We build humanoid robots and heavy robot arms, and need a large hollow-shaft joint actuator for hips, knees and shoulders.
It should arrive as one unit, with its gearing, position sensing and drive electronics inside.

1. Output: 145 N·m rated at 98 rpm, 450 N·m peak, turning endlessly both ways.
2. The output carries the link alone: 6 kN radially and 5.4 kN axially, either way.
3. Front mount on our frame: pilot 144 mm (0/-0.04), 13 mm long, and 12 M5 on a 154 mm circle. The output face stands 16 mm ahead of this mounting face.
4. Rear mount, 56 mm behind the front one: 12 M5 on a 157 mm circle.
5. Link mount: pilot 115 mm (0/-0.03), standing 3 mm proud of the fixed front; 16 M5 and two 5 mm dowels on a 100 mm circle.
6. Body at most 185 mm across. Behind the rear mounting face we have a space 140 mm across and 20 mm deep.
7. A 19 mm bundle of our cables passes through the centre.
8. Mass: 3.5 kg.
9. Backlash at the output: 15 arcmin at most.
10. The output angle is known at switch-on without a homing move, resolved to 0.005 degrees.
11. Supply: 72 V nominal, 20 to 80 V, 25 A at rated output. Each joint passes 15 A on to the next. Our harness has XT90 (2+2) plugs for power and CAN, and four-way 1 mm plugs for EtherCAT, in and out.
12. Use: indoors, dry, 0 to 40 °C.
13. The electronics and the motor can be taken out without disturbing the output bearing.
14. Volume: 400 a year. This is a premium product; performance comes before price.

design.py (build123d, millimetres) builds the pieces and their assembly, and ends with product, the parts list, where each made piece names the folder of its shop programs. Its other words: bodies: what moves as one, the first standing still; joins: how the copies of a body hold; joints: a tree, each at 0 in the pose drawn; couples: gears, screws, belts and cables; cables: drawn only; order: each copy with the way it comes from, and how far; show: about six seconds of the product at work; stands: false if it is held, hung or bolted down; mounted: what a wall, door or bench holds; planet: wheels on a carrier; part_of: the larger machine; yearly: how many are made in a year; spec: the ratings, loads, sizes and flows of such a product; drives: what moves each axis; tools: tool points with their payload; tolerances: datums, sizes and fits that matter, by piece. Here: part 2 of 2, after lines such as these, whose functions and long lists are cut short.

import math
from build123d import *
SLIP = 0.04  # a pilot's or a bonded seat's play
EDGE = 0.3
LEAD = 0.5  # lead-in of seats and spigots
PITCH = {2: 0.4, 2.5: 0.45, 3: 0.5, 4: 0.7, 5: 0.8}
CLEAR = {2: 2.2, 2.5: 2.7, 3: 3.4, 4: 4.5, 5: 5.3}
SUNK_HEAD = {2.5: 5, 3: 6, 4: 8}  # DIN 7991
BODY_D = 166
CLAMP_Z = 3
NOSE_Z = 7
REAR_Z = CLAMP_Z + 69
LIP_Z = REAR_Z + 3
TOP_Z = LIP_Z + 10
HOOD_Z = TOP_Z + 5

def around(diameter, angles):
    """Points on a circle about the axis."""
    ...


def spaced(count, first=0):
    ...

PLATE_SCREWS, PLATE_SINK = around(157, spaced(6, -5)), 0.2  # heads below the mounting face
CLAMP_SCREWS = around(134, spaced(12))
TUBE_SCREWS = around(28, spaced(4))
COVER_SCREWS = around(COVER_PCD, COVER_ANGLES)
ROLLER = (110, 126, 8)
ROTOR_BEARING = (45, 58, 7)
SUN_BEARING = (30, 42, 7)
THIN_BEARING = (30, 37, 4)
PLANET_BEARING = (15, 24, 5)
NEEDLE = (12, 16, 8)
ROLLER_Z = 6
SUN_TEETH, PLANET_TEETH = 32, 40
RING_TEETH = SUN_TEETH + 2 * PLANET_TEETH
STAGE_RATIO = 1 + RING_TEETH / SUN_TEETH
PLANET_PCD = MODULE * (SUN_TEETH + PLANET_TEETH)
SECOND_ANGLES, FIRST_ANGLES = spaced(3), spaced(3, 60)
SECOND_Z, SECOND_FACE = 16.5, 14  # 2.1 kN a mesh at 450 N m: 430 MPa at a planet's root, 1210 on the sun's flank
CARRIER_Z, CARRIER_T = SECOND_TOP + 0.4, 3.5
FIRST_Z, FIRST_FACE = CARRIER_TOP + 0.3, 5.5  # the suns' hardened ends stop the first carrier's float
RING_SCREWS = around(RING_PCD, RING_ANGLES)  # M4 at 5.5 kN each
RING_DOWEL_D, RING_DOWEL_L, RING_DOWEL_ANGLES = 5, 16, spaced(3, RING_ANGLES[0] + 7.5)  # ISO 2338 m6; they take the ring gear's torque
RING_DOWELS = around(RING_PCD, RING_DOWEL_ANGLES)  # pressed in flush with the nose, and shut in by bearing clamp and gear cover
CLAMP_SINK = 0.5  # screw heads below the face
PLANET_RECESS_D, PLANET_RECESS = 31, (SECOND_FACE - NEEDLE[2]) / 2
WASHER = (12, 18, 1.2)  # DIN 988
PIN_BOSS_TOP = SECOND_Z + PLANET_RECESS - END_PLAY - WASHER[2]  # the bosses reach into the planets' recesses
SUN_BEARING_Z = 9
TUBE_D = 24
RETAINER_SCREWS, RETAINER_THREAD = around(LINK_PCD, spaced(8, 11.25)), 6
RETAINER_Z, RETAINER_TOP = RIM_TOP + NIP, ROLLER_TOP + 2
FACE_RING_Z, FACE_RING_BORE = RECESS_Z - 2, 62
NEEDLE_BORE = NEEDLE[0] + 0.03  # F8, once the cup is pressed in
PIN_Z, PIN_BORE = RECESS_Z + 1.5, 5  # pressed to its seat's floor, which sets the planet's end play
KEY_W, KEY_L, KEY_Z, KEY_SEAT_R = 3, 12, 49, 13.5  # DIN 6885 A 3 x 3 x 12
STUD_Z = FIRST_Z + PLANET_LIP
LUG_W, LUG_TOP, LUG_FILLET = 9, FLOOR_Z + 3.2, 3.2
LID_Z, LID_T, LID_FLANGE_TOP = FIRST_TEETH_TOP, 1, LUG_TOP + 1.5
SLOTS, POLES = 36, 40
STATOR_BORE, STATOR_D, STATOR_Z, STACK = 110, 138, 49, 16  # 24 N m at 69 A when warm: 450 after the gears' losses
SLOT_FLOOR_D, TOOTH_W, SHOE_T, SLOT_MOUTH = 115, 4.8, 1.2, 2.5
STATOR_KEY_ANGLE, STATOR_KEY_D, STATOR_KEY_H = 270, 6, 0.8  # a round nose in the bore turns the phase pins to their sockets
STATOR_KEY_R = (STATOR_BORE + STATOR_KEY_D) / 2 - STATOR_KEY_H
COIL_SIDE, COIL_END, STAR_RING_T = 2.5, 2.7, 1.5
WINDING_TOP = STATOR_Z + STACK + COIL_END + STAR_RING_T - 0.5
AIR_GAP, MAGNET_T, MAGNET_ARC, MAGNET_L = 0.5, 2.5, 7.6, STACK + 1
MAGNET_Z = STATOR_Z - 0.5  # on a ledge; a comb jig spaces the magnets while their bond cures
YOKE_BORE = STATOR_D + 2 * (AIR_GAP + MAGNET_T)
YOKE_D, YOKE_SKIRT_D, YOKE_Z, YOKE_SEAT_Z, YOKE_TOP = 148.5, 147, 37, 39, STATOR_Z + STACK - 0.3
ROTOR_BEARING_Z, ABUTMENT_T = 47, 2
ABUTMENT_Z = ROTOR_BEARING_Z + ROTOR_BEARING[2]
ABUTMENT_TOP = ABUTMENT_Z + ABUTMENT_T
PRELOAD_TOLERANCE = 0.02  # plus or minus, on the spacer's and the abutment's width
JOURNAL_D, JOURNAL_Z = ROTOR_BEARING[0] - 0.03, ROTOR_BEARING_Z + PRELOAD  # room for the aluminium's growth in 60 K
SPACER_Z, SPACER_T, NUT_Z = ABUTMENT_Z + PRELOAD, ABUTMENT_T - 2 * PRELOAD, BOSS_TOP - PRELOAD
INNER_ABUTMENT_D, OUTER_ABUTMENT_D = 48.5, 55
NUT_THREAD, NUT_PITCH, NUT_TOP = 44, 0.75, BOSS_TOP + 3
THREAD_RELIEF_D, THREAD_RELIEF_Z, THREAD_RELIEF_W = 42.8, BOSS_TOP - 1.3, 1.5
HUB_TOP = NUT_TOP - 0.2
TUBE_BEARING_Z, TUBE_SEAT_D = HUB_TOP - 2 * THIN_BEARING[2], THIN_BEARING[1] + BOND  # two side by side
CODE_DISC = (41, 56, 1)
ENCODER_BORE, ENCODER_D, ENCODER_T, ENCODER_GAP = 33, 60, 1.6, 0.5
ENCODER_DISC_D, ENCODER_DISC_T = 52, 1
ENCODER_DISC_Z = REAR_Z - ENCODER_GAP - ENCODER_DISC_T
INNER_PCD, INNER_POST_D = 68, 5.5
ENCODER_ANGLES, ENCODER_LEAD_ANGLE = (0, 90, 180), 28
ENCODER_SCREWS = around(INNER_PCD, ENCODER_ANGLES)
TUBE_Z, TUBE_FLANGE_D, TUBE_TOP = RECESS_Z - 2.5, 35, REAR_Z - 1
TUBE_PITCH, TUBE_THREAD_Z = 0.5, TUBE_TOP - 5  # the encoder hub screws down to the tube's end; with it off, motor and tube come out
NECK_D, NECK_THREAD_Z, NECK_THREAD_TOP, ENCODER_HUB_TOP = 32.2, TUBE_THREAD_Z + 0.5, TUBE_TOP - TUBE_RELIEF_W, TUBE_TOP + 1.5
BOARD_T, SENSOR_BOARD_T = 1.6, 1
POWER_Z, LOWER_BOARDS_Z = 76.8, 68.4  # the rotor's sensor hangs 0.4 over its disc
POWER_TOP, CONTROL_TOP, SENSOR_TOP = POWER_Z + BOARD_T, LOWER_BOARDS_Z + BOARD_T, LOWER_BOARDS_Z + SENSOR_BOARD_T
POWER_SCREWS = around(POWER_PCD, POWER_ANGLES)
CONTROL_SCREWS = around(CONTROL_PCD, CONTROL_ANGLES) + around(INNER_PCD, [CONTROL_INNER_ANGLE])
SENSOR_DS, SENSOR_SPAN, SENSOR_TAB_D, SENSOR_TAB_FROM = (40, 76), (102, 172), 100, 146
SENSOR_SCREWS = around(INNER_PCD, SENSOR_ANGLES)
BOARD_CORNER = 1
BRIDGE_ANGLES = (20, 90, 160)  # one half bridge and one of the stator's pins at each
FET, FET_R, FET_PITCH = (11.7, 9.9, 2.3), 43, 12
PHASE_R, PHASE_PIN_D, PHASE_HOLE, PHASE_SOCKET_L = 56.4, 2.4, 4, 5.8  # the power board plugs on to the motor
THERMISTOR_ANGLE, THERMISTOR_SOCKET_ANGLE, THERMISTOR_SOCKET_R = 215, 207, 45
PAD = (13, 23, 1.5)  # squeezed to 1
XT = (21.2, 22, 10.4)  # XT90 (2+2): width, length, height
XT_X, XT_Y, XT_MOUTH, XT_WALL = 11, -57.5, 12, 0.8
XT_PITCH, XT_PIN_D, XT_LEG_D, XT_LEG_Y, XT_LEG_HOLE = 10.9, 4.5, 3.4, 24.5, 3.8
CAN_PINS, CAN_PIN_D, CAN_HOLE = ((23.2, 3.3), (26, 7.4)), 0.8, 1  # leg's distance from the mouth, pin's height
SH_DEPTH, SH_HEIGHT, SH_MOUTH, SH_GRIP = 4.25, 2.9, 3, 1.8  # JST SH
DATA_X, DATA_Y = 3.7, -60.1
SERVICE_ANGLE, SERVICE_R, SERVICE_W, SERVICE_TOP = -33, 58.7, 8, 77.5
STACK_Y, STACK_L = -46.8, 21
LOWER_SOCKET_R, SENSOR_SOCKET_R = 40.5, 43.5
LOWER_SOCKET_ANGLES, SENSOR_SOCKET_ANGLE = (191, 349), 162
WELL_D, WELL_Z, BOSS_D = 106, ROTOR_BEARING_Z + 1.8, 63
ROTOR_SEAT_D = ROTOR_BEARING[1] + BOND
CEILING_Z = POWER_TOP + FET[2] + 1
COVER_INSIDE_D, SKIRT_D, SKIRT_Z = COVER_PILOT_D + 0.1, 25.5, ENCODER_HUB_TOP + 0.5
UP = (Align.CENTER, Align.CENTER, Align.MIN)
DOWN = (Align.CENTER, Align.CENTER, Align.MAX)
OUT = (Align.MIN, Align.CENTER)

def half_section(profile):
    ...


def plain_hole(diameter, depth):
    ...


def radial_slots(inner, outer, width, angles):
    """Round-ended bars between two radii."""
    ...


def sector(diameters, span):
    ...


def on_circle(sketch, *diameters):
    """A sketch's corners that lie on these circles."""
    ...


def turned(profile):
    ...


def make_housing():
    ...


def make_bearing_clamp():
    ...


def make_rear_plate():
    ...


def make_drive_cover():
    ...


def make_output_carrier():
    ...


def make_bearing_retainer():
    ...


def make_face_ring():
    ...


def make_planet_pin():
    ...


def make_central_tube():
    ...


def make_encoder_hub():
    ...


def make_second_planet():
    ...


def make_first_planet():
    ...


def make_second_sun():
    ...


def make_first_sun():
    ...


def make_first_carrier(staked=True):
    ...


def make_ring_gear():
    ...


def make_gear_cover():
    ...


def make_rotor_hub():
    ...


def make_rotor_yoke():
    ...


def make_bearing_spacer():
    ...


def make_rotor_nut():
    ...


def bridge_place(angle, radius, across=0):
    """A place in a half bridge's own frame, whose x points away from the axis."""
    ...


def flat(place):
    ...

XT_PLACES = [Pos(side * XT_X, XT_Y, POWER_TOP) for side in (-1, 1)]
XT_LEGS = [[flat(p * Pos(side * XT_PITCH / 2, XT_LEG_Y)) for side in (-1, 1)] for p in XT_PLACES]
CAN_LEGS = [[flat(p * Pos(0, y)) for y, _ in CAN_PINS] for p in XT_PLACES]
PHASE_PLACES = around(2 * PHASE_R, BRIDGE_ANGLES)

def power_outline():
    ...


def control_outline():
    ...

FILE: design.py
def sensor_outline():
    with BuildSketch() as board:
        add(sector(SENSOR_DS, SENSOR_SPAN))
        add(sector((SENSOR_DS[0], SENSOR_TAB_D), (SENSOR_TAB_FROM, SENSOR_SPAN[1])))
        fillet(on_circle(board, *SENSOR_DS, SENSOR_TAB_D), BOARD_CORNER)
    return board.sketch


def bare_board(outline, thickness, holes):
    with BuildPart() as board:
        extrude(outline, amount=thickness, dir=(0, 0, 1))
        for diameter, points in holes:
            with Locations(*points):
                Hole(diameter / 2)
    return board.part


def make_power_board():
    return bare_board(power_outline(), BOARD_T, [(CLEAR[2.5], POWER_SCREWS), (XT_LEG_HOLE, sum(XT_LEGS, [])), (CAN_HOLE, sum(CAN_LEGS, [])),
                                                 (PHASE_HOLE, PHASE_PLACES)])


def make_control_board():
    return bare_board(control_outline(), BOARD_T, [(CLEAR[2], CONTROL_SCREWS)])


def make_encoder_board():
    return bare_board(sensor_outline(), SENSOR_BOARD_T, [(CLEAR[2], SENSOR_SCREWS)])


def make_thermal_pad():
    with BuildPart() as pad:
        with BuildSketch():
            RectangleRounded(*PAD[:2], BOARD_CORNER)
        extrude(amount=PAD[2])
    return pad.part


# ---- Bought pieces
def rolling_row(bore, outside, width, play=0):
    """The section that a bearing's balls, or its crossed rollers, sweep."""
    with BuildSketch(Plane.XZ) as row:
        with Locations(((bore + outside) / 4, width / 2)):
            if (bore, outside, width) == ROLLER:
                RegularPolygon(0.17 * (outside - bore) + 1.4 * play, 4)
            else:
                Circle(0.15 * (outside - bore) + play)
    return row.sketch


def make_inner_ring(bore, outside, width):
    shoulder = bore + 0.32 * (outside - bore)
    with BuildPart() as ring:
        revolve(half_section([(bore, 0, EDGE), (shoulder, 0), (shoulder, width), (bore, width, EDGE)]), Axis.Z)
        revolve(rolling_row(bore, outside, width, play=0.1), Axis.Z, mode=Mode.SUBTRACT)
    return ring.part


def make_outer_ring(bore, outside, width):
    """With the rolling elements, behind their shields or seals."""
    inside, shoulder = bore + 0.32 * (outside - bore) + 0.4, outside - 0.28 * (outside - bore)
    with BuildPart() as ring:
        revolve(half_section([(inside, EDGE), (shoulder, EDGE), (shoulder, 0), (outside, 0, EDGE), (outside, width, EDGE), (shoulder, width),
                              (shoulder, width - EDGE), (inside, width - EDGE)]), Axis.Z)
        revolve(rolling_row(bore, outside, width), Axis.Z)
    return ring.part


def make_ring(bore, outside, width):
    return turned([(bore, 0), (outside, 0), (outside, width), (bore, width)])


def make_stator_core():
    with BuildSketch() as bore:
        Circle(STATOR_BORE / 2)
        with Locations(*around(2 * STATOR_KEY_R, [STATOR_KEY_ANGLE])):
            Circle(STATOR_KEY_D / 2 - SLIP, mode=Mode.SUBTRACT)
    with BuildPart() as core:
        with BuildSketch():
            Circle(STATOR_D / 2)
            Circle(STATOR_D / 2 - SHOE_T, mode=Mode.SUBTRACT)
            with PolarLocations(STATOR_D / 2, SLOTS, 180 / SLOTS):
                Rectangle(4 * SHOE_T, SLOT_MOUTH, mode=Mode.SUBTRACT)
            with PolarLocations(STATOR_BORE / 2, SLOTS):
                Rectangle((STATOR_D - STATOR_BORE - SHOE_T) / 2, TOOTH_W, align=OUT)
            Circle(SLOT_FLOOR_D / 2)
            add(bore.sketch, mode=Mode.SUBTRACT)
        extrude(amount=STACK)
    return core.part


def make_stator_winding():
    with BuildPart() as coil:
        with BuildSketch(Plane.YZ.offset(SLOT_FLOOR_D / 2 + 0.2)):
            with Locations((0, STACK / 2)):
                RectangleRounded(TOOTH_W + 2 * COIL_SIDE, STACK + 2 * COIL_END, COIL_END)
                Rectangle(TOOTH_W, STACK, mode=Mode.SUBTRACT)
        extrude(amount=(STATOR_D - SLOT_FLOOR_D) / 2 - SHOE_T - 0.7)
    with BuildPart() as winding:
        with BuildSketch(Plane.XY.offset(WINDING_TOP - STATOR_Z)):  # the coils' links and star point, with a tab for each phase pin
            Circle(SLOT_FLOOR_D / 2 + 4)
            Circle(SLOT_FLOOR_D / 2 - 0.5, mode=Mode.SUBTRACT)
            add(radial_slots(PHASE_R, SLOT_FLOOR_D / 2 + 1, PHASE_PIN_D + 0.2, BRIDGE_ANGLES))
        extrude(amount=-STAR_RING_T)
        with Locations(*[(x, y, WINDING_TOP - STATOR_Z) for x, y in PHASE_PLACES]):
            Cylinder(PHASE_PIN_D / 2, POWER_TOP - WINDING_TOP, align=UP)
        fillet(winding.edges().group_by(Axis.Z)[-1], PHASE_PIN_D / 3)
        with PolarLocations(0, SLOTS):
            add(coil.part)
    return winding.part


def make_phase_socket():
    body, flange = PHASE_HOLE - 0.1, PHASE_HOLE + 0.8
    return turned([(PHASE_PIN_D, 0, LEAD), (body, 0), (body, PHASE_SOCKET_L), (flange, PHASE_SOCKET_L), (flange, PHASE_SOCKET_L + 0.5),
                   (PHASE_PIN_D, PHASE_SOCKET_L + 0.5)])


def make_magnet():
    back = YOKE_BORE - SLIP
    with BuildPart() as magnet:
        extrude(sector((back - 2 * MAGNET_T, back), (-MAGNET_ARC / 2, MAGNET_ARC / 2)), amount=MAGNET_L, dir=(0, 0, 1))
    return magnet.part


def make_encoder_stator():
    with BuildPart() as stator:
        Cylinder(ENCODER_D / 2, ENCODER_T, align=UP)
        extrude(radial_slots(ENCODER_D / 2 - 3, INNER_PCD / 2, INNER_POST_D, ENCODER_ANGLES), amount=ENCODER_T, dir=(0, 0, 1))
        Cylinder(ENCODER_D / 2 - 1, ENCODER_T + 1.2, align=UP)  # potted electronics
        Hole(ENCODER_BORE / 2 + 1)
        with Locations(*ENCODER_SCREWS):
            Hole(CLEAR[2] / 2)
    return stator.part


def make_power_socket():
    """XT90 (2+2) shell, its mouth at y = 0; two bevelled corners key the plug."""
    width, length, height = XT
    with BuildPart() as shell:
        Box(width, length, height, align=(Align.CENTER, Align.MIN, Align.MIN))
        with BuildSketch(Plane.XZ) as mouth:
            with Locations((0, height / 2)):
                Rectangle(width - 2 * XT_WALL, height - 2 * XT_WALL)
            chamfer(mouth.vertices().group_by(Axis.X)[-1], 2.6)
            fillet(mouth.vertices().group_by(Axis.X)[0], 1)
        extrude(amount=-XT_MOUTH, mode=Mode.SUBTRACT)
        with BuildSketch(Plane.XZ):
            with Locations(*[(side * XT_PITCH / 2, height / 2) for side in (-1, 1)]):
                Circle(XT_PIN_D / 2)
            with Locations(*[(0, z) for _, z in CAN_PINS]):
                Circle(CAN_PIN_D / 2)
        extrude(amount=-length, mode=Mode.SUBTRACT)
    return shell.part


def make_contact(diameter, leg_d, leg_y, height, slit=0):
    """A socket's pin, with its leg down through the board."""
    with BuildPart() as pin:
        with Locations(Plane.XZ * Pos(0, height, -1.2)):
            Cylinder(diameter / 2, leg_y - 1.2 + diameter / 2, align=DOWN)
            if slit:
                plain_hole(diameter - 1.6, 7)
                with PolarLocations(0, 2, 45, 180):
                    Box(diameter, slit, 6, align=DOWN, mode=Mode.SUBTRACT)
        with Locations((0, leg_y, height)):
            Cylinder(leg_d / 2, height + BOARD_T + 1, align=DOWN)
    return pin.part


def make_sh_socket(ways):
    """JST SH side-entry socket, its mouth at y = 0."""
    with BuildPart() as socket:
        Box(ways + 2, SH_DEPTH, SH_HEIGHT, align=(Align.CENTER, Align.MIN, Align.MIN))
        with Locations((0, 0, SH_HEIGHT / 2)):
            Box(ways + 0.9, SH_MOUTH, SH_HEIGHT - 1.1, align=(Align.CENTER, Align.MIN, Align.CENTER), mode=Mode.SUBTRACT)
    return socket.part


def make_sh_plug(ways):
    with BuildPart() as plug:
        with Locations((0, 0, SH_HEIGHT / 2)):
            Box(ways + 0.9 + SLIP, SH_MOUTH, SH_HEIGHT - 1.1 + SLIP, align=(Align.CENTER, Align.MIN, Align.CENTER))
            Box(ways + 2, SH_GRIP, SH_HEIGHT - 0.3, align=(Align.CENTER, Align.MAX, Align.CENTER))
    return plug.part


def make_stack_socket():
    with BuildPart() as socket:
        Box(STACK_L + 1.6, 4.8, 4.6, align=UP)
        with Locations((0, 0, 1)):
            Box(STACK_L + 0.2, 3.2, 4, align=UP, mode=Mode.SUBTRACT)
    return socket.part


def make_stack_plug():
    with BuildPart() as plug:
        Box(STACK_L + 1.6, 4.8, 2, align=DOWN)
        Box(STACK_L, 3, 5.4, align=DOWN)
    return plug.part


def make_mosfet():
    with BuildPart() as fet:
        Box(*FET[:2], 0.5, align=UP)
        Box(FET[0] - 1.3, *FET[1:], align=UP)
    return fet.part


def make_key():
    with BuildPart() as key:
        with BuildSketch(Plane.YZ):
            SlotOverall(KEY_L, KEY_W, rotation=90)
        extrude(amount=KEY_W)
    return key.part


def make_dowel():
    return turned([(0, 0), (RING_DOWEL_D, 0, LEAD), (RING_DOWEL_D, RING_DOWEL_L, LEAD), (0, RING_DOWEL_L)])


HEX_KEY = {2: 1.5, 2.5: 1.5, 3: 2, 4: 2.5}
CAP_HEAD = {2: (3.8, 1.5), 2.5: (4.5, 2), 4: (7, 3)}  # ISO 4762: head, key


def make_sunk_screw(size, length):
    cone = (SUNK_HEAD[size] - size) / 2
    with BuildPart() as screw:
        Cylinder(size / 2, length, align=DOWN)
        chamfer(screw.edges().sort_by(Axis.Z)[0], EDGE)
        Cone(size / 2, SUNK_HEAD[size] / 2, cone, align=DOWN)
        with BuildSketch():
            RegularPolygon(HEX_KEY[size] / 2, 6, major_radius=False)
        extrude(amount=-cone, mode=Mode.SUBTRACT)
    return screw.part


def make_cap_screw(size, length):
    head, key = CAP_HEAD[size]
    with BuildPart() as screw:
        Cylinder(size / 2, length, align=DOWN)
        Cylinder(head / 2, size, align=UP)
        ends = screw.edges().filter_by(GeomType.CIRCLE).sort_by(Axis.Z)
        chamfer([ends[0], ends[-1]], size / 10)
        with BuildSketch(Plane.XY.offset(size)):
            RegularPolygon(key / 2, 6, major_radius=False)
        extrude(amount=-size / 2, mode=Mode.SUBTRACT)
    return screw.part


# ---- Places
FLIP = Rot(180, 0, 0)
FET_PLACES = [bridge_place(a, FET_R, side * FET_PITCH / 2) * Rot(0, 0, 90 + 90 * side) for a in BRIDGE_ANGLES for side in (1, -1)]
DATA_PLACES = [Pos(side * DATA_X, DATA_Y) for side in (-1, 1)]
SERVICE_PLACE = bridge_place(SERVICE_ANGLE, SERVICE_R) * Rot(0, 0, 90)
LEAD_SOCKETS = [  # on the encoder board, then on the control board for the rotor's and the output's encoder
    Pos(0, 0, SENSOR_TOP) * bridge_place(SENSOR_SOCKET_ANGLE, SENSOR_SOCKET_R) * Rot(0, 0, 180),
    Pos(0, 0, CONTROL_TOP) * bridge_place(LOWER_SOCKET_ANGLES[0], LOWER_SOCKET_R),
    Pos(0, 0, CONTROL_TOP) * bridge_place(LOWER_SOCKET_ANGLES[1], LOWER_SOCKET_R) * Rot(0, 0, 180)]
PLUG_BACKS = [place * Pos(0, -SH_GRIP, SH_HEIGHT / 2) for place in LEAD_SOCKETS]
THERMISTOR_SOCKET = Pos(0, 0, CONTROL_TOP) * bridge_place(THERMISTOR_SOCKET_ANGLE, THERMISTOR_SOCKET_R) * Rot(0, 0, 90)
ENCODER_OUTLET = Pos(0, 0, REAR_Z + ENCODER_T / 2) * bridge_place(ENCODER_LEAD_ANGLE, ENCODER_D / 2) * Rot(0, 0, 90)


def at(z):
    return Pos(0, 0, z)


def planet_place(angle, z):
    """A planet at this angle, turned so that it meshes with sun and ring."""
    return Pos(*around(PLANET_PCD, [angle])[0], z) * Rot(0, 0, 180 + 180 / PLANET_TEETH + angle * (1 + SUN_TEETH / PLANET_TEETH))


if __name__ == "__main__":
    pin, washer, needle = make_planet_pin(), make_ring(WASHER[0] + 0.1, *WASHER[1:]), make_ring(NEEDLE_BORE, *NEEDLE[1:])
    first_planet, second_planet, magnet = make_first_planet(), make_second_planet(), make_magnet()
    planet_inner, planet_outer = make_inner_ring(*PLANET_BEARING), make_outer_ring(*PLANET_BEARING)
    rotor_inner, rotor_outer = make_inner_ring(*ROTOR_BEARING), make_outer_ring(*ROTOR_BEARING)
    thin_inner, thin_outer = make_inner_ring(*THIN_BEARING), make_outer_ring(*THIN_BEARING)
    mosfet, pad, power_socket, phase_socket = make_mosfet(), make_thermal_pad(), make_power_socket(), make_phase_socket()
    power_pin = make_contact(XT_PIN_D, XT_LEG_D, XT_LEG_Y, XT[2] / 2, slit=0.4)
    can_low, can_high = (make_contact(CAN_PIN_D, CAN_PIN_D - 0.1, y, z) for y, z in CAN_PINS)
    data_socket, lead_socket, lead_plug = make_sh_socket(4), make_sh_socket(6), make_sh_plug(6)
    clamp_screw, plate_screw, cover_screw = make_sunk_screw(4, 8), make_sunk_screw(3, 10), make_sunk_screw(3, 12)
    retainer_screw, tube_screw, dowel = make_sunk_screw(3, 8), make_sunk_screw(2.5, 5), make_dowel()
    ring_screw, power_screw, board_screw = make_cap_screw(4, 12), make_cap_screw(2.5, 5), make_cap_screw(2, 5)
    assembly = Compound(children=[
        at(NOSE_Z) * make_housing(),  # Housing-1
        at(CLAMP_Z) * make_bearing_clamp(),  # Bearing clamp-1
        *[Pos(*p, CLAMP_Z + CLAMP_SINK) * FLIP * clamp_screw for p in CLAMP_SCREWS],  # Clamp screw
        at(ROLLER_Z) * make_outer_ring(*ROLLER),  # Roller bearing outer-1
        at(ROLLER_Z) * make_inner_ring(*ROLLER),  # Roller bearing inner-1
        at(0) * make_output_carrier(),  # Output carrier-1
        at(RETAINER_Z) * make_bearing_retainer(),  # Bearing retainer-1
        *[Pos(*p, RETAINER_TOP) * retainer_screw for p in RETAINER_SCREWS],  # Retainer screw
        at(FACE_RING_Z) * make_face_ring(),  # Face ring-1
        *[Pos(*p, PIN_Z) * pin for p in around(PLANET_PCD, SECOND_ANGLES)],  # Planet pin
        *[Pos(*p, PIN_BOSS_TOP) * washer for p in around(PLANET_PCD, SECOND_ANGLES)],  # Thrust washer
        *[planet_place(a, SECOND_Z + PLANET_RECESS) * needle for a in SECOND_ANGLES],  # Needle bearing
        *[planet_place(a, SECOND_Z) * second_planet for a in SECOND_ANGLES],  # Second planet
        at(SUN_BEARING_Z) * make_outer_ring(*SUN_BEARING),  # Sun bearing outer-1
        at(SUN_BEARING_Z) * make_inner_ring(*SUN_BEARING),  # Sun bearing inner-1
        at(SUN_BEARING_Z) * make_second_sun(),  # Second sun-1
        at(CARRIER_Z) * make_first_carrier(),  # First carrier-1
        *[planet_place(a, STUD_Z) * planet_inner for a in FIRST_ANGLES],  # Planet bearing inner
        *[planet_place(a, STUD_Z) * planet_outer for a in FIRST_ANGLES],  # Planet bearing outer
        *[planet_place(a, FIRST_Z) * first_planet for a in FIRST_ANGLES],  # First planet
        at(SECOND_Z) * make_ring_gear(),  # Ring gear-1
        *[Pos(*p, NOSE_Z) * dowel for p in RING_DOWELS],  # Ring dowel
        at(LUG_TOP) * make_gear_cover(),  # Gear cover-1
        *[Pos(*p, LID_FLANGE_TOP) * ring_screw for p in RING_SCREWS],  # Ring screw
        at(FIRST_Z) * make_first_sun(),  # First sun-1
        Pos(KEY_SEAT_R, 0, KEY_Z) * make_key(),  # Key-1
        *[at(z) * thin_inner for z in (TUBE_BEARING_Z, HUB_TOP - THIN_BEARING[2])],  # Thin bearing inner
        *[at(z) * thin_outer for z in (TUBE_BEARING_Z, HUB_TOP - THIN_BEARING[2])],  # Thin bearing outer
        at(YOKE_Z) * make_rotor_hub(),  # Rotor hub-1
        at(YOKE_Z) * make_rotor_yoke(),  # Rotor yoke-1
        *[at(MAGNET_Z) * Rot(0, 0, a) * magnet for a in spaced(POLES)],  # Magnet
        *[at(z) * rotor_inner for z in (JOURNAL_Z, SPACER_Z + SPACER_T)],  # Rotor bearing inner
        *[at(z) * rotor_outer for z in (ROTOR_BEARING_Z, ABUTMENT_TOP)],  # Rotor bearing outer
        at(SPACER_Z) * make_bearing_spacer(),  # Bearing spacer-1
        at(NUT_Z) * make_rotor_nut(),  # Rotor nut-1
        at(NUT_TOP) * make_ring(*CODE_DISC),  # Code disc-1
        at(STATOR_Z) * make_stator_core(),  # Stator core-1
        at(STATOR_Z) * make_stator_winding(),  # Stator winding-1
        at(ROTOR_BEARING_Z) * make_rear_plate(),  # Rear plate-1
        *[Pos(*p, REAR_Z - PLATE_SINK) * plate_screw for p in PLATE_SCREWS],  # Plate screw
        at(TUBE_Z) * make_central_tube(),  # Central tube-1
        *[Pos(*p, TUBE_Z) * FLIP * tube_screw for p in TUBE_SCREWS],  # Tube screw
        at(TUBE_BEARING_Z) * make_encoder_hub(),  # Encoder hub-1
        at(ENCODER_DISC_Z) * make_ring(ENCODER_BORE, ENCODER_DISC_D, ENCODER_DISC_T),  # Encoder rotor-1
        at(REAR_Z) * make_encoder_stator(),  # Encoder stator-1
        at(LOWER_BOARDS_Z) * make_encoder_board(),  # Encoder board-1
        at(LOWER_BOARDS_Z) * make_control_board(),  # Control board-1
        *[Pos(*p, SENSOR_TOP) * board_screw for p in SENSOR_SCREWS],  # Board screw
        *[Pos(*p, REAR_Z + ENCODER_T) * board_screw for p in ENCODER_SCREWS],  # Board screw
        *[Pos(*p, CONTROL_TOP) * board_screw for p in CONTROL_SCREWS],  # Board screw
        *[place * lead_socket for place in LEAD_SOCKETS],  # Encoder socket
        *[place * lead_plug for place in LEAD_SOCKETS],  # Encoder plug
        THERMISTOR_SOCKET * make_sh_socket(2),  # Thermistor socket-1
        THERMISTOR_SOCKET * make_sh_plug(2),  # Thermistor plug-1
        Pos(0, STACK_Y, CONTROL_TOP) * make_stack_socket(),  # Stack socket-1
        Pos(0, STACK_Y, POWER_Z) * make_stack_plug(),  # Stack plug-1
        at(POWER_Z) * make_power_board(),  # Power board-1
        *[Pos(*p, POWER_TOP) * power_screw for p in POWER_SCREWS],  # Power board screw
        *[at(POWER_TOP) * place * mosfet for place in FET_PLACES],  # MOSFET
        *[Pos(*p, POWER_TOP - PHASE_SOCKET_L) * phase_socket for p in PHASE_PLACES],  # Phase socket
        *[place * power_socket for place in XT_PLACES],  # Power socket
        *[place * Pos(side * XT_PITCH / 2, 0) * power_pin for place in XT_PLACES for side in (-1, 1)],  # Power pin
        *[place * can_low for place in XT_PLACES],  # CAN low pin
        *[place * can_high for place in XT_PLACES],  # CAN high pin
        *[at(POWER_Z) * place * Rot(0, 180, 0) * data_socket for place in (*DATA_PLACES, SERVICE_PLACE)],  # Data socket
        *[at(CEILING_Z - PAD[2]) * bridge_place(a, FET_R) * pad for a in BRIDGE_ANGLES],  # Thermal pad
        at(SKIRT_Z) * make_drive_cover(),  # Drive cover-1
        *[Pos(*p, TOP_Z) * cover_screw for p in COVER_SCREWS],  # Cover screw
    ])


# ---- Product
def copies(name, count, first=1):
    return [f"{name}-{k}" for k in range(first, first + count)]


def made(name, material, finish, **more):
    return {name: {"folder": name.lower().replace(" ", "_"), "material": material, "finish": finish, **more}}


def bought(name, what, material, finish, grams, **more):
    return {name: {"bought": what, "material": material, "finish": finish, "grams": grams, **more}}


def bearing(name, what, grams):
    return (bought(f"{name} inner", what, "bearing steel 100Cr6", "steel", round(0.35 * grams, 1))
            | bought(f"{name} outer", what, "bearing steel 100Cr6", "steel", round(0.65 * grams, 1)))


def thread(male, size, pitch, start, end):
    return [{"male": male, "d": size, "pitch": pitch, "from": [0, 0, start], "to": [0, 0, end]}]


def sunk_screw(name, size, length, grade="A2-70", material="stainless steel 304", finish="stainless steel"):
    return {name: {"bought": f"DIN 7991 countersunk socket screw M{size}x{length} {grade}", "material": material, "finish": finish,
                   "threads": thread(True, size, PITCH[size], (size - SUNK_HEAD[size]) / 2, -length)}}

def width_held(diameter, front, rear):
    """The two faces of a width that sets the rotor bearings' preload."""
    return {"datums": [[diameter / 2, 0, front]], "features": [{"at": [diameter / 2, 0, rear], "place": PRELOAD_TOLERANCE}]}


def put(names, way=1, travel=100):
    """One step of the order: from the rear, or with way -1 from the front."""
    return {"put": [names] if isinstance(names, str) else names, "from": [0, 0, way], "travel": travel}


def plug_in(plug, socket):
    """A plug comes down before its socket's place, and is pushed in."""
    out = (socket * Pos(0, -SH_MOUTH - 1)).position - socket.position
    return {"put": [plug], "path": [list(out), [0, 0, 30]]}


def rings(name, k=1):
    return [f"{name} inner-{k}", f"{name} outer-{k}"]


def hinge(name, on, point=(0, 0), z=0):
    return {"name": name, "type": "hinge", "on": on, "moves": name, "at": [*point, z], "axis": [0, 0, 1]}


def cable_point(place, way):
    """A point of a cable that runs along the place's y, forward or back."""
    return ["frame", list(place.position), list((place * Pos(0, way)).position - place.position)]


def six_cores(start, end):
    """A flat encoder lead, out of the back of one place and into the back of the other."""
    return [{"d": 0.7, "finish": f"{colour} rubber", "through": [cable_point(start * Pos(2.5 - k, 0), -1), cable_point(end * Pos(k - 2.5, 0), 1)]}
            for k, colour in enumerate(("red", "black", "white", "yellow", "green", "blue"))]


def thermistor_core(side):
    """Up from the winding, in a slack loop over the rear plate, and into the plug's back."""
    start = flat(bridge_place(THERMISTOR_ANGLE, SLOT_FLOOR_D / 2, side / 2))
    loop = Pos(0, 0, LIP_Z - 0.5) * bridge_place((THERMISTOR_ANGLE + THERMISTOR_SOCKET_ANGLE) / 2, WELL_D / 2 + 1, side / 2) * Rot(0, 0, 130)
    end = THERMISTOR_SOCKET * Pos(side / 2, -SH_GRIP, SH_HEIGHT / 2)
    return {"d": 0.7, "finish": "white rubber", "through": [["frame", [*start, WINDING_TOP], [0, 0, 1]], cable_point(loop, 1), cable_point(end, 1)]}


ALUMINIUM, BLACK = "aluminium 6061-T6", "#303134 anodised aluminium"
GEAR_STEEL = "case-hardening steel 16MnCr5"
STATOR = "frameless motor stator 138 x 110 x 16, 36 slots, wound for 72 V 25 A, with phase pins and thermistor"
ENCODER = "17-bit absolute inductive ring encoder 33 x 60, 5 V, with lead"
XT90 = "XT90PW (2+2) power and CAN socket, 45 A, 90 A peak"
PLANETS = (1, 2, 3)
MAGNETS = copies("Magnet", POLES)
PHASE_SOCKETS = copies("Phase socket", len(BRIDGE_ANGLES))
SOCKET_UNITS = [[f"Power socket-{k}", *copies("Power pin", 2, 2 * k - 1), f"CAN low pin-{k}", f"CAN high pin-{k}"] for k in (1, 2)]

product = {
    "name": "Hollow-shaft planetary joint actuator",
    "yearly": 400,
    "part_of": "robot leg or arm",
    "mounted": ["Housing-1"],
    "stands": False,
    "pieces": {
        **made("Housing", ALUMINIUM, BLACK),
        **made("Bearing clamp", ALUMINIUM, BLACK),
        **made("Rear plate", ALUMINIUM, BLACK),
        **made("Drive cover", "aluminium 6063-T6", BLACK),
        **made("Output carrier", "steel C45", "steel"),  # bought quenched and tempered, as is the ring gear's steel
        **made("Bearing retainer", ALUMINIUM, BLACK),
        **made("Face ring", ALUMINIUM, "#b3201c anodised aluminium"),
        **made("Central tube", "stainless steel 304", "stainless steel", threads=thread(True, TUBE_D, TUBE_PITCH, TUBE_THREAD_Z - TUBE_Z, TUBE_TOP - TUBE_Z)),
        **made("Planet pin", GEAR_STEEL, "steel"),
        **made("Second planet", GEAR_STEEL, "steel"),
        **made("First planet", GEAR_STEEL, "steel"),
        **made("Second sun", GEAR_STEEL, "steel"),
        **made("First sun", GEAR_STEEL, "steel"),
        **made("Ring gear", "alloy steel 42CrMo4", "steel"),
        **made("First carrier", "steel C45", "steel", set=True),
        **made("Gear cover", ALUMINIUM, "aluminium"),
        **made("Rotor hub", ALUMINIUM, "aluminium", threads=thread(True, NUT_THREAD, NUT_PITCH, THREAD_RELIEF_Z + THREAD_RELIEF_W - YOKE_Z, HUB_TOP - YOKE_Z)),
        **made("Rotor nut", ALUMINIUM, "aluminium", threads=thread(False, NUT_THREAD, NUT_PITCH, 0, NUT_TOP - NUT_Z)),
        **made("Rotor yoke", "mild steel S235", "black paint"),
        **made("Bearing spacer", "brass C360", "brass"),
        **made("Encoder hub", ALUMINIUM, "aluminium", threads=thread(False, TUBE_D, TUBE_PITCH, NECK_THREAD_Z - TUBE_BEARING_Z, NECK_THREAD_TOP - TUBE_BEARING_Z)),
        **made("Power board", "FR4", "green plastic"),
        **made("Control board", "FR4", "green plastic"),
        **made("Encoder board", "FR4", "green plastic"),
        **made("Thermal pad", "silicone", "#8fa6c4 plastic"),
        **bearing("Roller bearing", "crossed roller bearing RA11008UU 110x126x8", 150),
        **bearing("Rotor bearing", "ball bearing 6809ZZ P5 45x58x7", 38),
        **bearing("Sun bearing", "ball bearing 6806ZZ P5 30x42x7", 24),
        **bearing("Thin bearing", "ball bearing 6706ZZ P5 30x37x4", 8),
        **bearing("Planet bearing", "ball bearing 6802ZZ P5 15x24x5", 7),
        **bought("Needle bearing", "drawn cup needle bearing HK1208 12x16x8", "bearing steel 100Cr6", "steel", 3.5),
        **bought("Thrust washer", "DIN 988 hardened support washer 12x18x1.2", "spring steel", "steel", 1.3),
        **bought("Key", "DIN 6885 A parallel key 3x3x12", "steel C45", "steel", 0.8),
        **bought("Stator core", STATOR, "electrical steel M270-35A", "steel", 352),
        **bought("Stator winding", STATOR, "copper", "copper", 285),
        **bought("Magnet", "arc magnet N42SH 17 x 9.4 x 2.5, nickel plated", "neodymium", "nickel", 3),
        **bought("Code disc", "nonius magnet disc 56 x 41 x 1, 64/63 pole pairs", "ferrite", "#3a2f2a plastic", 6),
        **bought("Encoder rotor", ENCODER, "FR4", "#1d3f6e plastic", 2.5),
        **bought("Encoder stator", ENCODER, "FR4", "#1d3f6e plastic", 10),
        **bought("MOSFET", "MOSFET IPT017N12NM6, 120 V 330 A, 3 W", "epoxy", "black plastic", 0.8),
        **bought("Phase socket", "solder-in spring socket for a 2.4 pin, 35 A, 100 A peak", "brass C360", "gold", 0.4),
        **bought("Power socket", XT90, "PA6", "#c8841c plastic", 4),
        **bought("Power pin", XT90, "brass C360", "gold", 3.5),
        **bought("CAN low pin", XT90, "brass C360", "gold", 0.1),
        **bought("CAN high pin", XT90, "brass C360", "gold", 0.1),
        **bought("Data socket", "JST SM04B-SRSS socket, 4 ways, 1 A", "PA6", "#e4dcc0 plastic", 0.1),
        **bought("Encoder socket", "JST SM06B-SRSS socket, 6 ways, 1 A", "PA6", "#e4dcc0 plastic", 0.1),
        **bought("Encoder plug", "JST SHR-06V keyed plug, 6 ways, 1 A", "PA6", "white plastic", 0.1),
        **bought("Thermistor socket", "JST SM02B-SRSS socket, 2 ways, 1 A", "PA6", "#e4dcc0 plastic", 0.1),
        **bought("Thermistor plug", "JST SHR-02V keyed plug, 2 ways, 1 A", "PA6", "white plastic", 0.1),
        **bought("Stack socket", "board-to-board socket 2 x 16, 1.27 pitch, 1 A", "PA6", "black plastic", 0.8),
        **bought("Stack plug", "board-to-board plug 2 x 16, 1.27 pitch, 1 A", "PA6", "black plastic", 0.8),
        **sunk_screw("Clamp screw", 4, 8),
        **sunk_screw("Plate screw", 3, 10),
        **sunk_screw("Cover screw", 3, 12),
        **sunk_screw("Retainer screw", 3, 8, "10.9", "bolt steel 23MnB4", "blackened steel"),
        **sunk_screw("Tube screw", 2.5, 5),
        "Ring screw": {"bought": "ISO4762 M4x12"},  # strength class 12.9
        "Ring dowel": {"bought": f"ISO2338 {RING_DOWEL_D}x{RING_DOWEL_L}"},
        "Power board screw": {"bought": "ISO4762 M2.5x5"},
        "Board screw": {"bought": "ISO4762 M2x5"},
    },
    "bodies": {
        "frame": ["Housing-1"],
        "output": ["Output carrier-1", "Roller bearing inner-1", "Bearing retainer-1", *copies("Retainer screw", 8), "Face ring-1",
                   *copies("Planet pin", 3), *copies("Thrust washer", 3), "Sun bearing outer-1", "Central tube-1", *copies("Tube screw", 4),
                   "Encoder hub-1", *copies("Thin bearing inner", 2), "Encoder rotor-1"],
        "first carrier": ["First carrier-1", "Second sun-1", "Sun bearing inner-1", *copies("Planet bearing inner", 3)],
        "rotor": ["Rotor hub-1", "Rotor yoke-1", *MAGNETS, "First sun-1", "Key-1", *copies("Thin bearing outer", 2),
                  *copies("Rotor bearing inner", 2), "Bearing spacer-1", "Rotor nut-1", "Code disc-1"],
        **{f"second planet {k}": [f"Second planet-{k}", f"Needle bearing-{k}"] for k in PLANETS},
        **{f"first planet {k}": [f"First planet-{k}", f"Planet bearing outer-{k}"] for k in PLANETS},
    },
    # All screws, the rotor nut and the encoder hub are set with medium threadlocker, and the gears are packed with grease
    "joins": [
        *[[dowel_copy, "Housing-1", "press"] for dowel_copy in copies("Ring dowel", len(RING_DOWELS))],
        ["Sun bearing outer-1", "Output carrier-1", "press"],
        ["Face ring-1", "Output carrier-1", "glue"],
        *[[f"Planet pin-{k}", "Output carrier-1", "press"] for k in PLANETS],
        *[[f"Needle bearing-{k}", f"Second planet-{k}", "press"] for k in PLANETS],
        ["Second sun-1", "First carrier-1", "press"],
        *[["First carrier-1", f"Planet bearing inner-{k}", "stake"] for k in PLANETS],
        *[[f"Planet bearing outer-{k}", f"First planet-{k}", "press"] for k in PLANETS],
        ["First sun-1", "Rotor hub-1", "glue"],
        ["Rotor yoke-1", "Rotor hub-1", "glue"],
        *[[magnet_copy, "Rotor yoke-1", "glue"] for magnet_copy in MAGNETS],
        ["Code disc-1", "Rotor nut-1", "glue"],
        *[[ring_copy, "Rotor hub-1", "glue"] for ring_copy in copies("Thin bearing outer", 2)],
        *[[ring_copy, "Rear plate-1", "glue"] for ring_copy in copies("Rotor bearing outer", 2)],
        ["Stator core-1", "Rear plate-1", "glue"],
        ["Encoder rotor-1", "Encoder hub-1", "glue"],
        ["Encoder socket-1", "Encoder board-1", "solder"],
        *[[part, "Control board-1", "solder"] for part in ("Encoder socket-2", "Encoder socket-3", "Thermistor socket-1", "Stack socket-1")],
        *[[f"Encoder plug-{k}", f"Encoder socket-{k}", "press"] for k in (1, 2, 3)],  # held by the plug's friction ribs
        ["Thermistor plug-1", "Thermistor socket-1", "press"],
        *[[part, "Power board-1", "solder"] for part in (*copies("MOSFET", 6), *PHASE_SOCKETS, *copies("Data socket", 3), "Stack plug-1")],
        *[[contact, "Power board-1", "solder"] for unit in SOCKET_UNITS for contact in unit[1:]],
        *[[pad_copy, "Drive cover-1", "glue"] for pad_copy in copies("Thermal pad", 3)],  # self-adhesive
    ],
    "joints": [
        hinge("output", "frame", z=ROLLER_Z + ROLLER[2] / 2),  # endless
        hinge("first carrier", "frame", z=SUN_BEARING_Z + SUN_BEARING[2] / 2),
        hinge("rotor", "frame", z=ABUTMENT_Z + ABUTMENT_T / 2),
        *[hinge(f"second planet {k}", "output", p, SECOND_Z + SECOND_FACE / 2) for k, p in zip(PLANETS, around(PLANET_PCD, SECOND_ANGLES))],
        *[hinge(f"first planet {k}", "first carrier", p, FIRST_Z + FIRST_FACE / 2) for k, p in zip(PLANETS, around(PLANET_PCD, FIRST_ANGLES))],
    ],
    "couples": [
        *[{"follows": f"second planet {k}", "drive": "output", "ratio": -RING_TEETH / PLANET_TEETH,
           "between": [f"Second planet-{k}", "Ring gear-1"], "planet": True} for k in PLANETS],
        {"follows": "first carrier", "drive": "output", "ratio": STAGE_RATIO, "between": ["Second sun-1", "Second planet-1"], "planet": True},
        *[{"follows": f"first planet {k}", "drive": "first carrier", "ratio": -RING_TEETH / PLANET_TEETH,
           "between": [f"First planet-{k}", "Ring gear-1"], "planet": True} for k in PLANETS],
        {"follows": "rotor", "drive": "first carrier", "ratio": STAGE_RATIO, "between": ["First sun-1", "First planet-1"], "planet": True},
    ],
    "drives": [{"joint": "output", "by": ["Stator core-1", "Magnet-1"], "rated": 145, "peak": 450, "speed": 98 * 6, "brake": False}],  # by all 40 magnets
    "tools": [{"on": "Output carrier-1", "at": [0, 0, 0], "payload_kg": 550}],
    # Rails: VBUS, 72 V (20 to 80), 25 A, from the host through either XT90 socket. The other passes it on; a chain may draw 45 A in all,
    #   so 20 A go on while this joint gives its rated power. Above 85 V a comparator trips the bridges, whose low sides then short the winding.
    #   +12V, 0.4 A, from VBUS on the power board: gate drivers and the 5 V converter.
    #   +5V, 0.6 A, from +12V, through the stack plug: both encoders.  +3V3, from +5V on each board: shunt amplifiers 20 mA, controllers 0.4 A.
    # Motor: three half bridges on the power board, by three pins in spring sockets, 25 A rated and 69 A peak; its thermistor by a plug on the control board.
    # Rotor encoder: encoder board, by a six-way lead to the control board.  Output encoder: its own six-way lead to the control board.
    # CAN shares the XT90 sockets, EtherCAT has the two data sockets, and the third data socket is the service port.
    # There is no brake, fan or stop button: the host fuses and precharges VBUS, cuts it by its contactor and takes the braking energy. No cable crosses the joint.
    "cables": [
        *[thermistor_core(side) for side in (-1, 1)],
        *six_cores(PLUG_BACKS[0], PLUG_BACKS[1]),
        *six_cores(ENCODER_OUTLET, PLUG_BACKS[2]),
    ],
    "order": [
        put("Housing-1"), put(copies("Ring dowel", len(RING_DOWELS)), -1),
        {"group": "output", "steps": [
            put("Output carrier-1"), put(rings("Roller bearing")), put("Bearing retainer-1"), put(copies("Retainer screw", 8)), put(rings("Sun bearing")),
            *[step for k in PLANETS for step in (
                {"group": f"second planet {k}", "steps": [
                    put(f"Second planet-{k}"), put(f"Needle bearing-{k}"), put(f"Planet pin-{k}"), put(f"Thrust washer-{k}", -1)]},
                put(f"@second planet {k}"))],
            put("Face ring-1", -1)]},
        put("@output", -1), put("Bearing clamp-1", -1), put(copies("Clamp screw", 12), -1),
        put("Ring gear-1"),
        {"group": "first stage", "steps": [
            put("Second sun-1"), put("First carrier-1"),
            *[step for k in PLANETS for step in (
                {"group": f"first planet {k}", "steps": [put(f"First planet-{k}"), put(rings("Planet bearing", k))]}, put(f"@first planet {k}"))]]},
        put("@first stage"), put("Gear cover-1"), put(copies("Ring screw", len(RING_SCREWS))),
        {"group": "motor", "steps": [
            put("Rear plate-1"), put(["Stator core-1", "Stator winding-1"], -1), put(rings("Rotor bearing", 1), -1), put("Bearing spacer-1"),
            put(rings("Rotor bearing", 2)),
            {"group": "rotor", "steps": [
                put("Rotor hub-1"), put("Rotor yoke-1"), put(MAGNETS),
                {"group": "sun", "steps": [put("First sun-1"), {"put": ["Key-1"], "from": [1, 0, 0], "travel": 10}]},
                put("@sun", -1), put(rings("Thin bearing", 1)), put(rings("Thin bearing", 2))]},
            put("@rotor", -1), put("Rotor nut-1"), put("Code disc-1")]},
        put("@motor"), put(copies("Plate screw", 6)),
        put("Central tube-1", -1), put(copies("Tube screw", 4), -1),
        {"group": "encoder board", "steps": [put("Encoder board-1"), put("Encoder socket-1")]},
        put("@encoder board"), put(copies("Board screw", 2)),
        put("Encoder hub-1"), put(["Encoder rotor-1", "Encoder stator-1"]), put(copies("Board screw", 3, 3)),
        {"group": "control board", "steps": [put("Control board-1"), put(["Encoder socket-2", "Encoder socket-3", "Thermistor socket-1", "Stack socket-1"])]},
        put("@control board"), put(copies("Board screw", 3, 6)),
        *[plug_in(plug, socket) for plug, socket in zip(copies("Encoder plug", 3), LEAD_SOCKETS)], plug_in("Thermistor plug-1", THERMISTOR_SOCKET),
        {"group": "power board", "steps": [
            put("Power board-1"), put(copies("MOSFET", 6)), put([*copies("Data socket", 3), "Stack plug-1"], -1), put(PHASE_SOCKETS),
            *[put(unit) for unit in SOCKET_UNITS]]},
        put("@power board"), put(copies("Power board screw", len(POWER_SCREWS))),
        {"group": "cover", "steps": [put("Drive cover-1"), put(copies("Thermal pad", 3), -1)]},
        put("@cover"), put(copies("Cover screw", 4)),
    ],
    "show": [
        {"move": {"output": 90}, "seconds": 1.5},
        {"move": {"output": -45}, "seconds": 1.5},
        {"move": {"output": 360}, "seconds": 3},
    ],
    "tolerances": {
        "Bearing spacer": width_held((ROTOR_BEARING[0] + INNER_ABUTMENT_D) / 2, 0, SPACER_T),
        "Rear plate": width_held((OUTER_ABUTMENT_D + ROTOR_SEAT_D) / 2, ABUTMENT_Z - ROTOR_BEARING_Z, ABUTMENT_TOP - ROTOR_BEARING_Z),
    },
    "spec": {
        "size": [BODY_D, BODY_D, HOOD_Z],
        "grams": 3500,
        "volts": 72,
        "watts": 1800,
        "mates": [["Output carrier-1", "PCD 100"], ["Housing-1", "PCD 154"], ["Housing-1", "PCD 157"]],
        "loads": [
            {"on": "Output carrier-1", "newtons": 6000, "way": [1, 0, 0]},
            *[{"on": "Output carrier-1", "newtons": 5400, "way": [0, 0, way]} for way in (-1, 1)],
            {"joint": "output", "newton_metres": 450},
        ],
    },
}
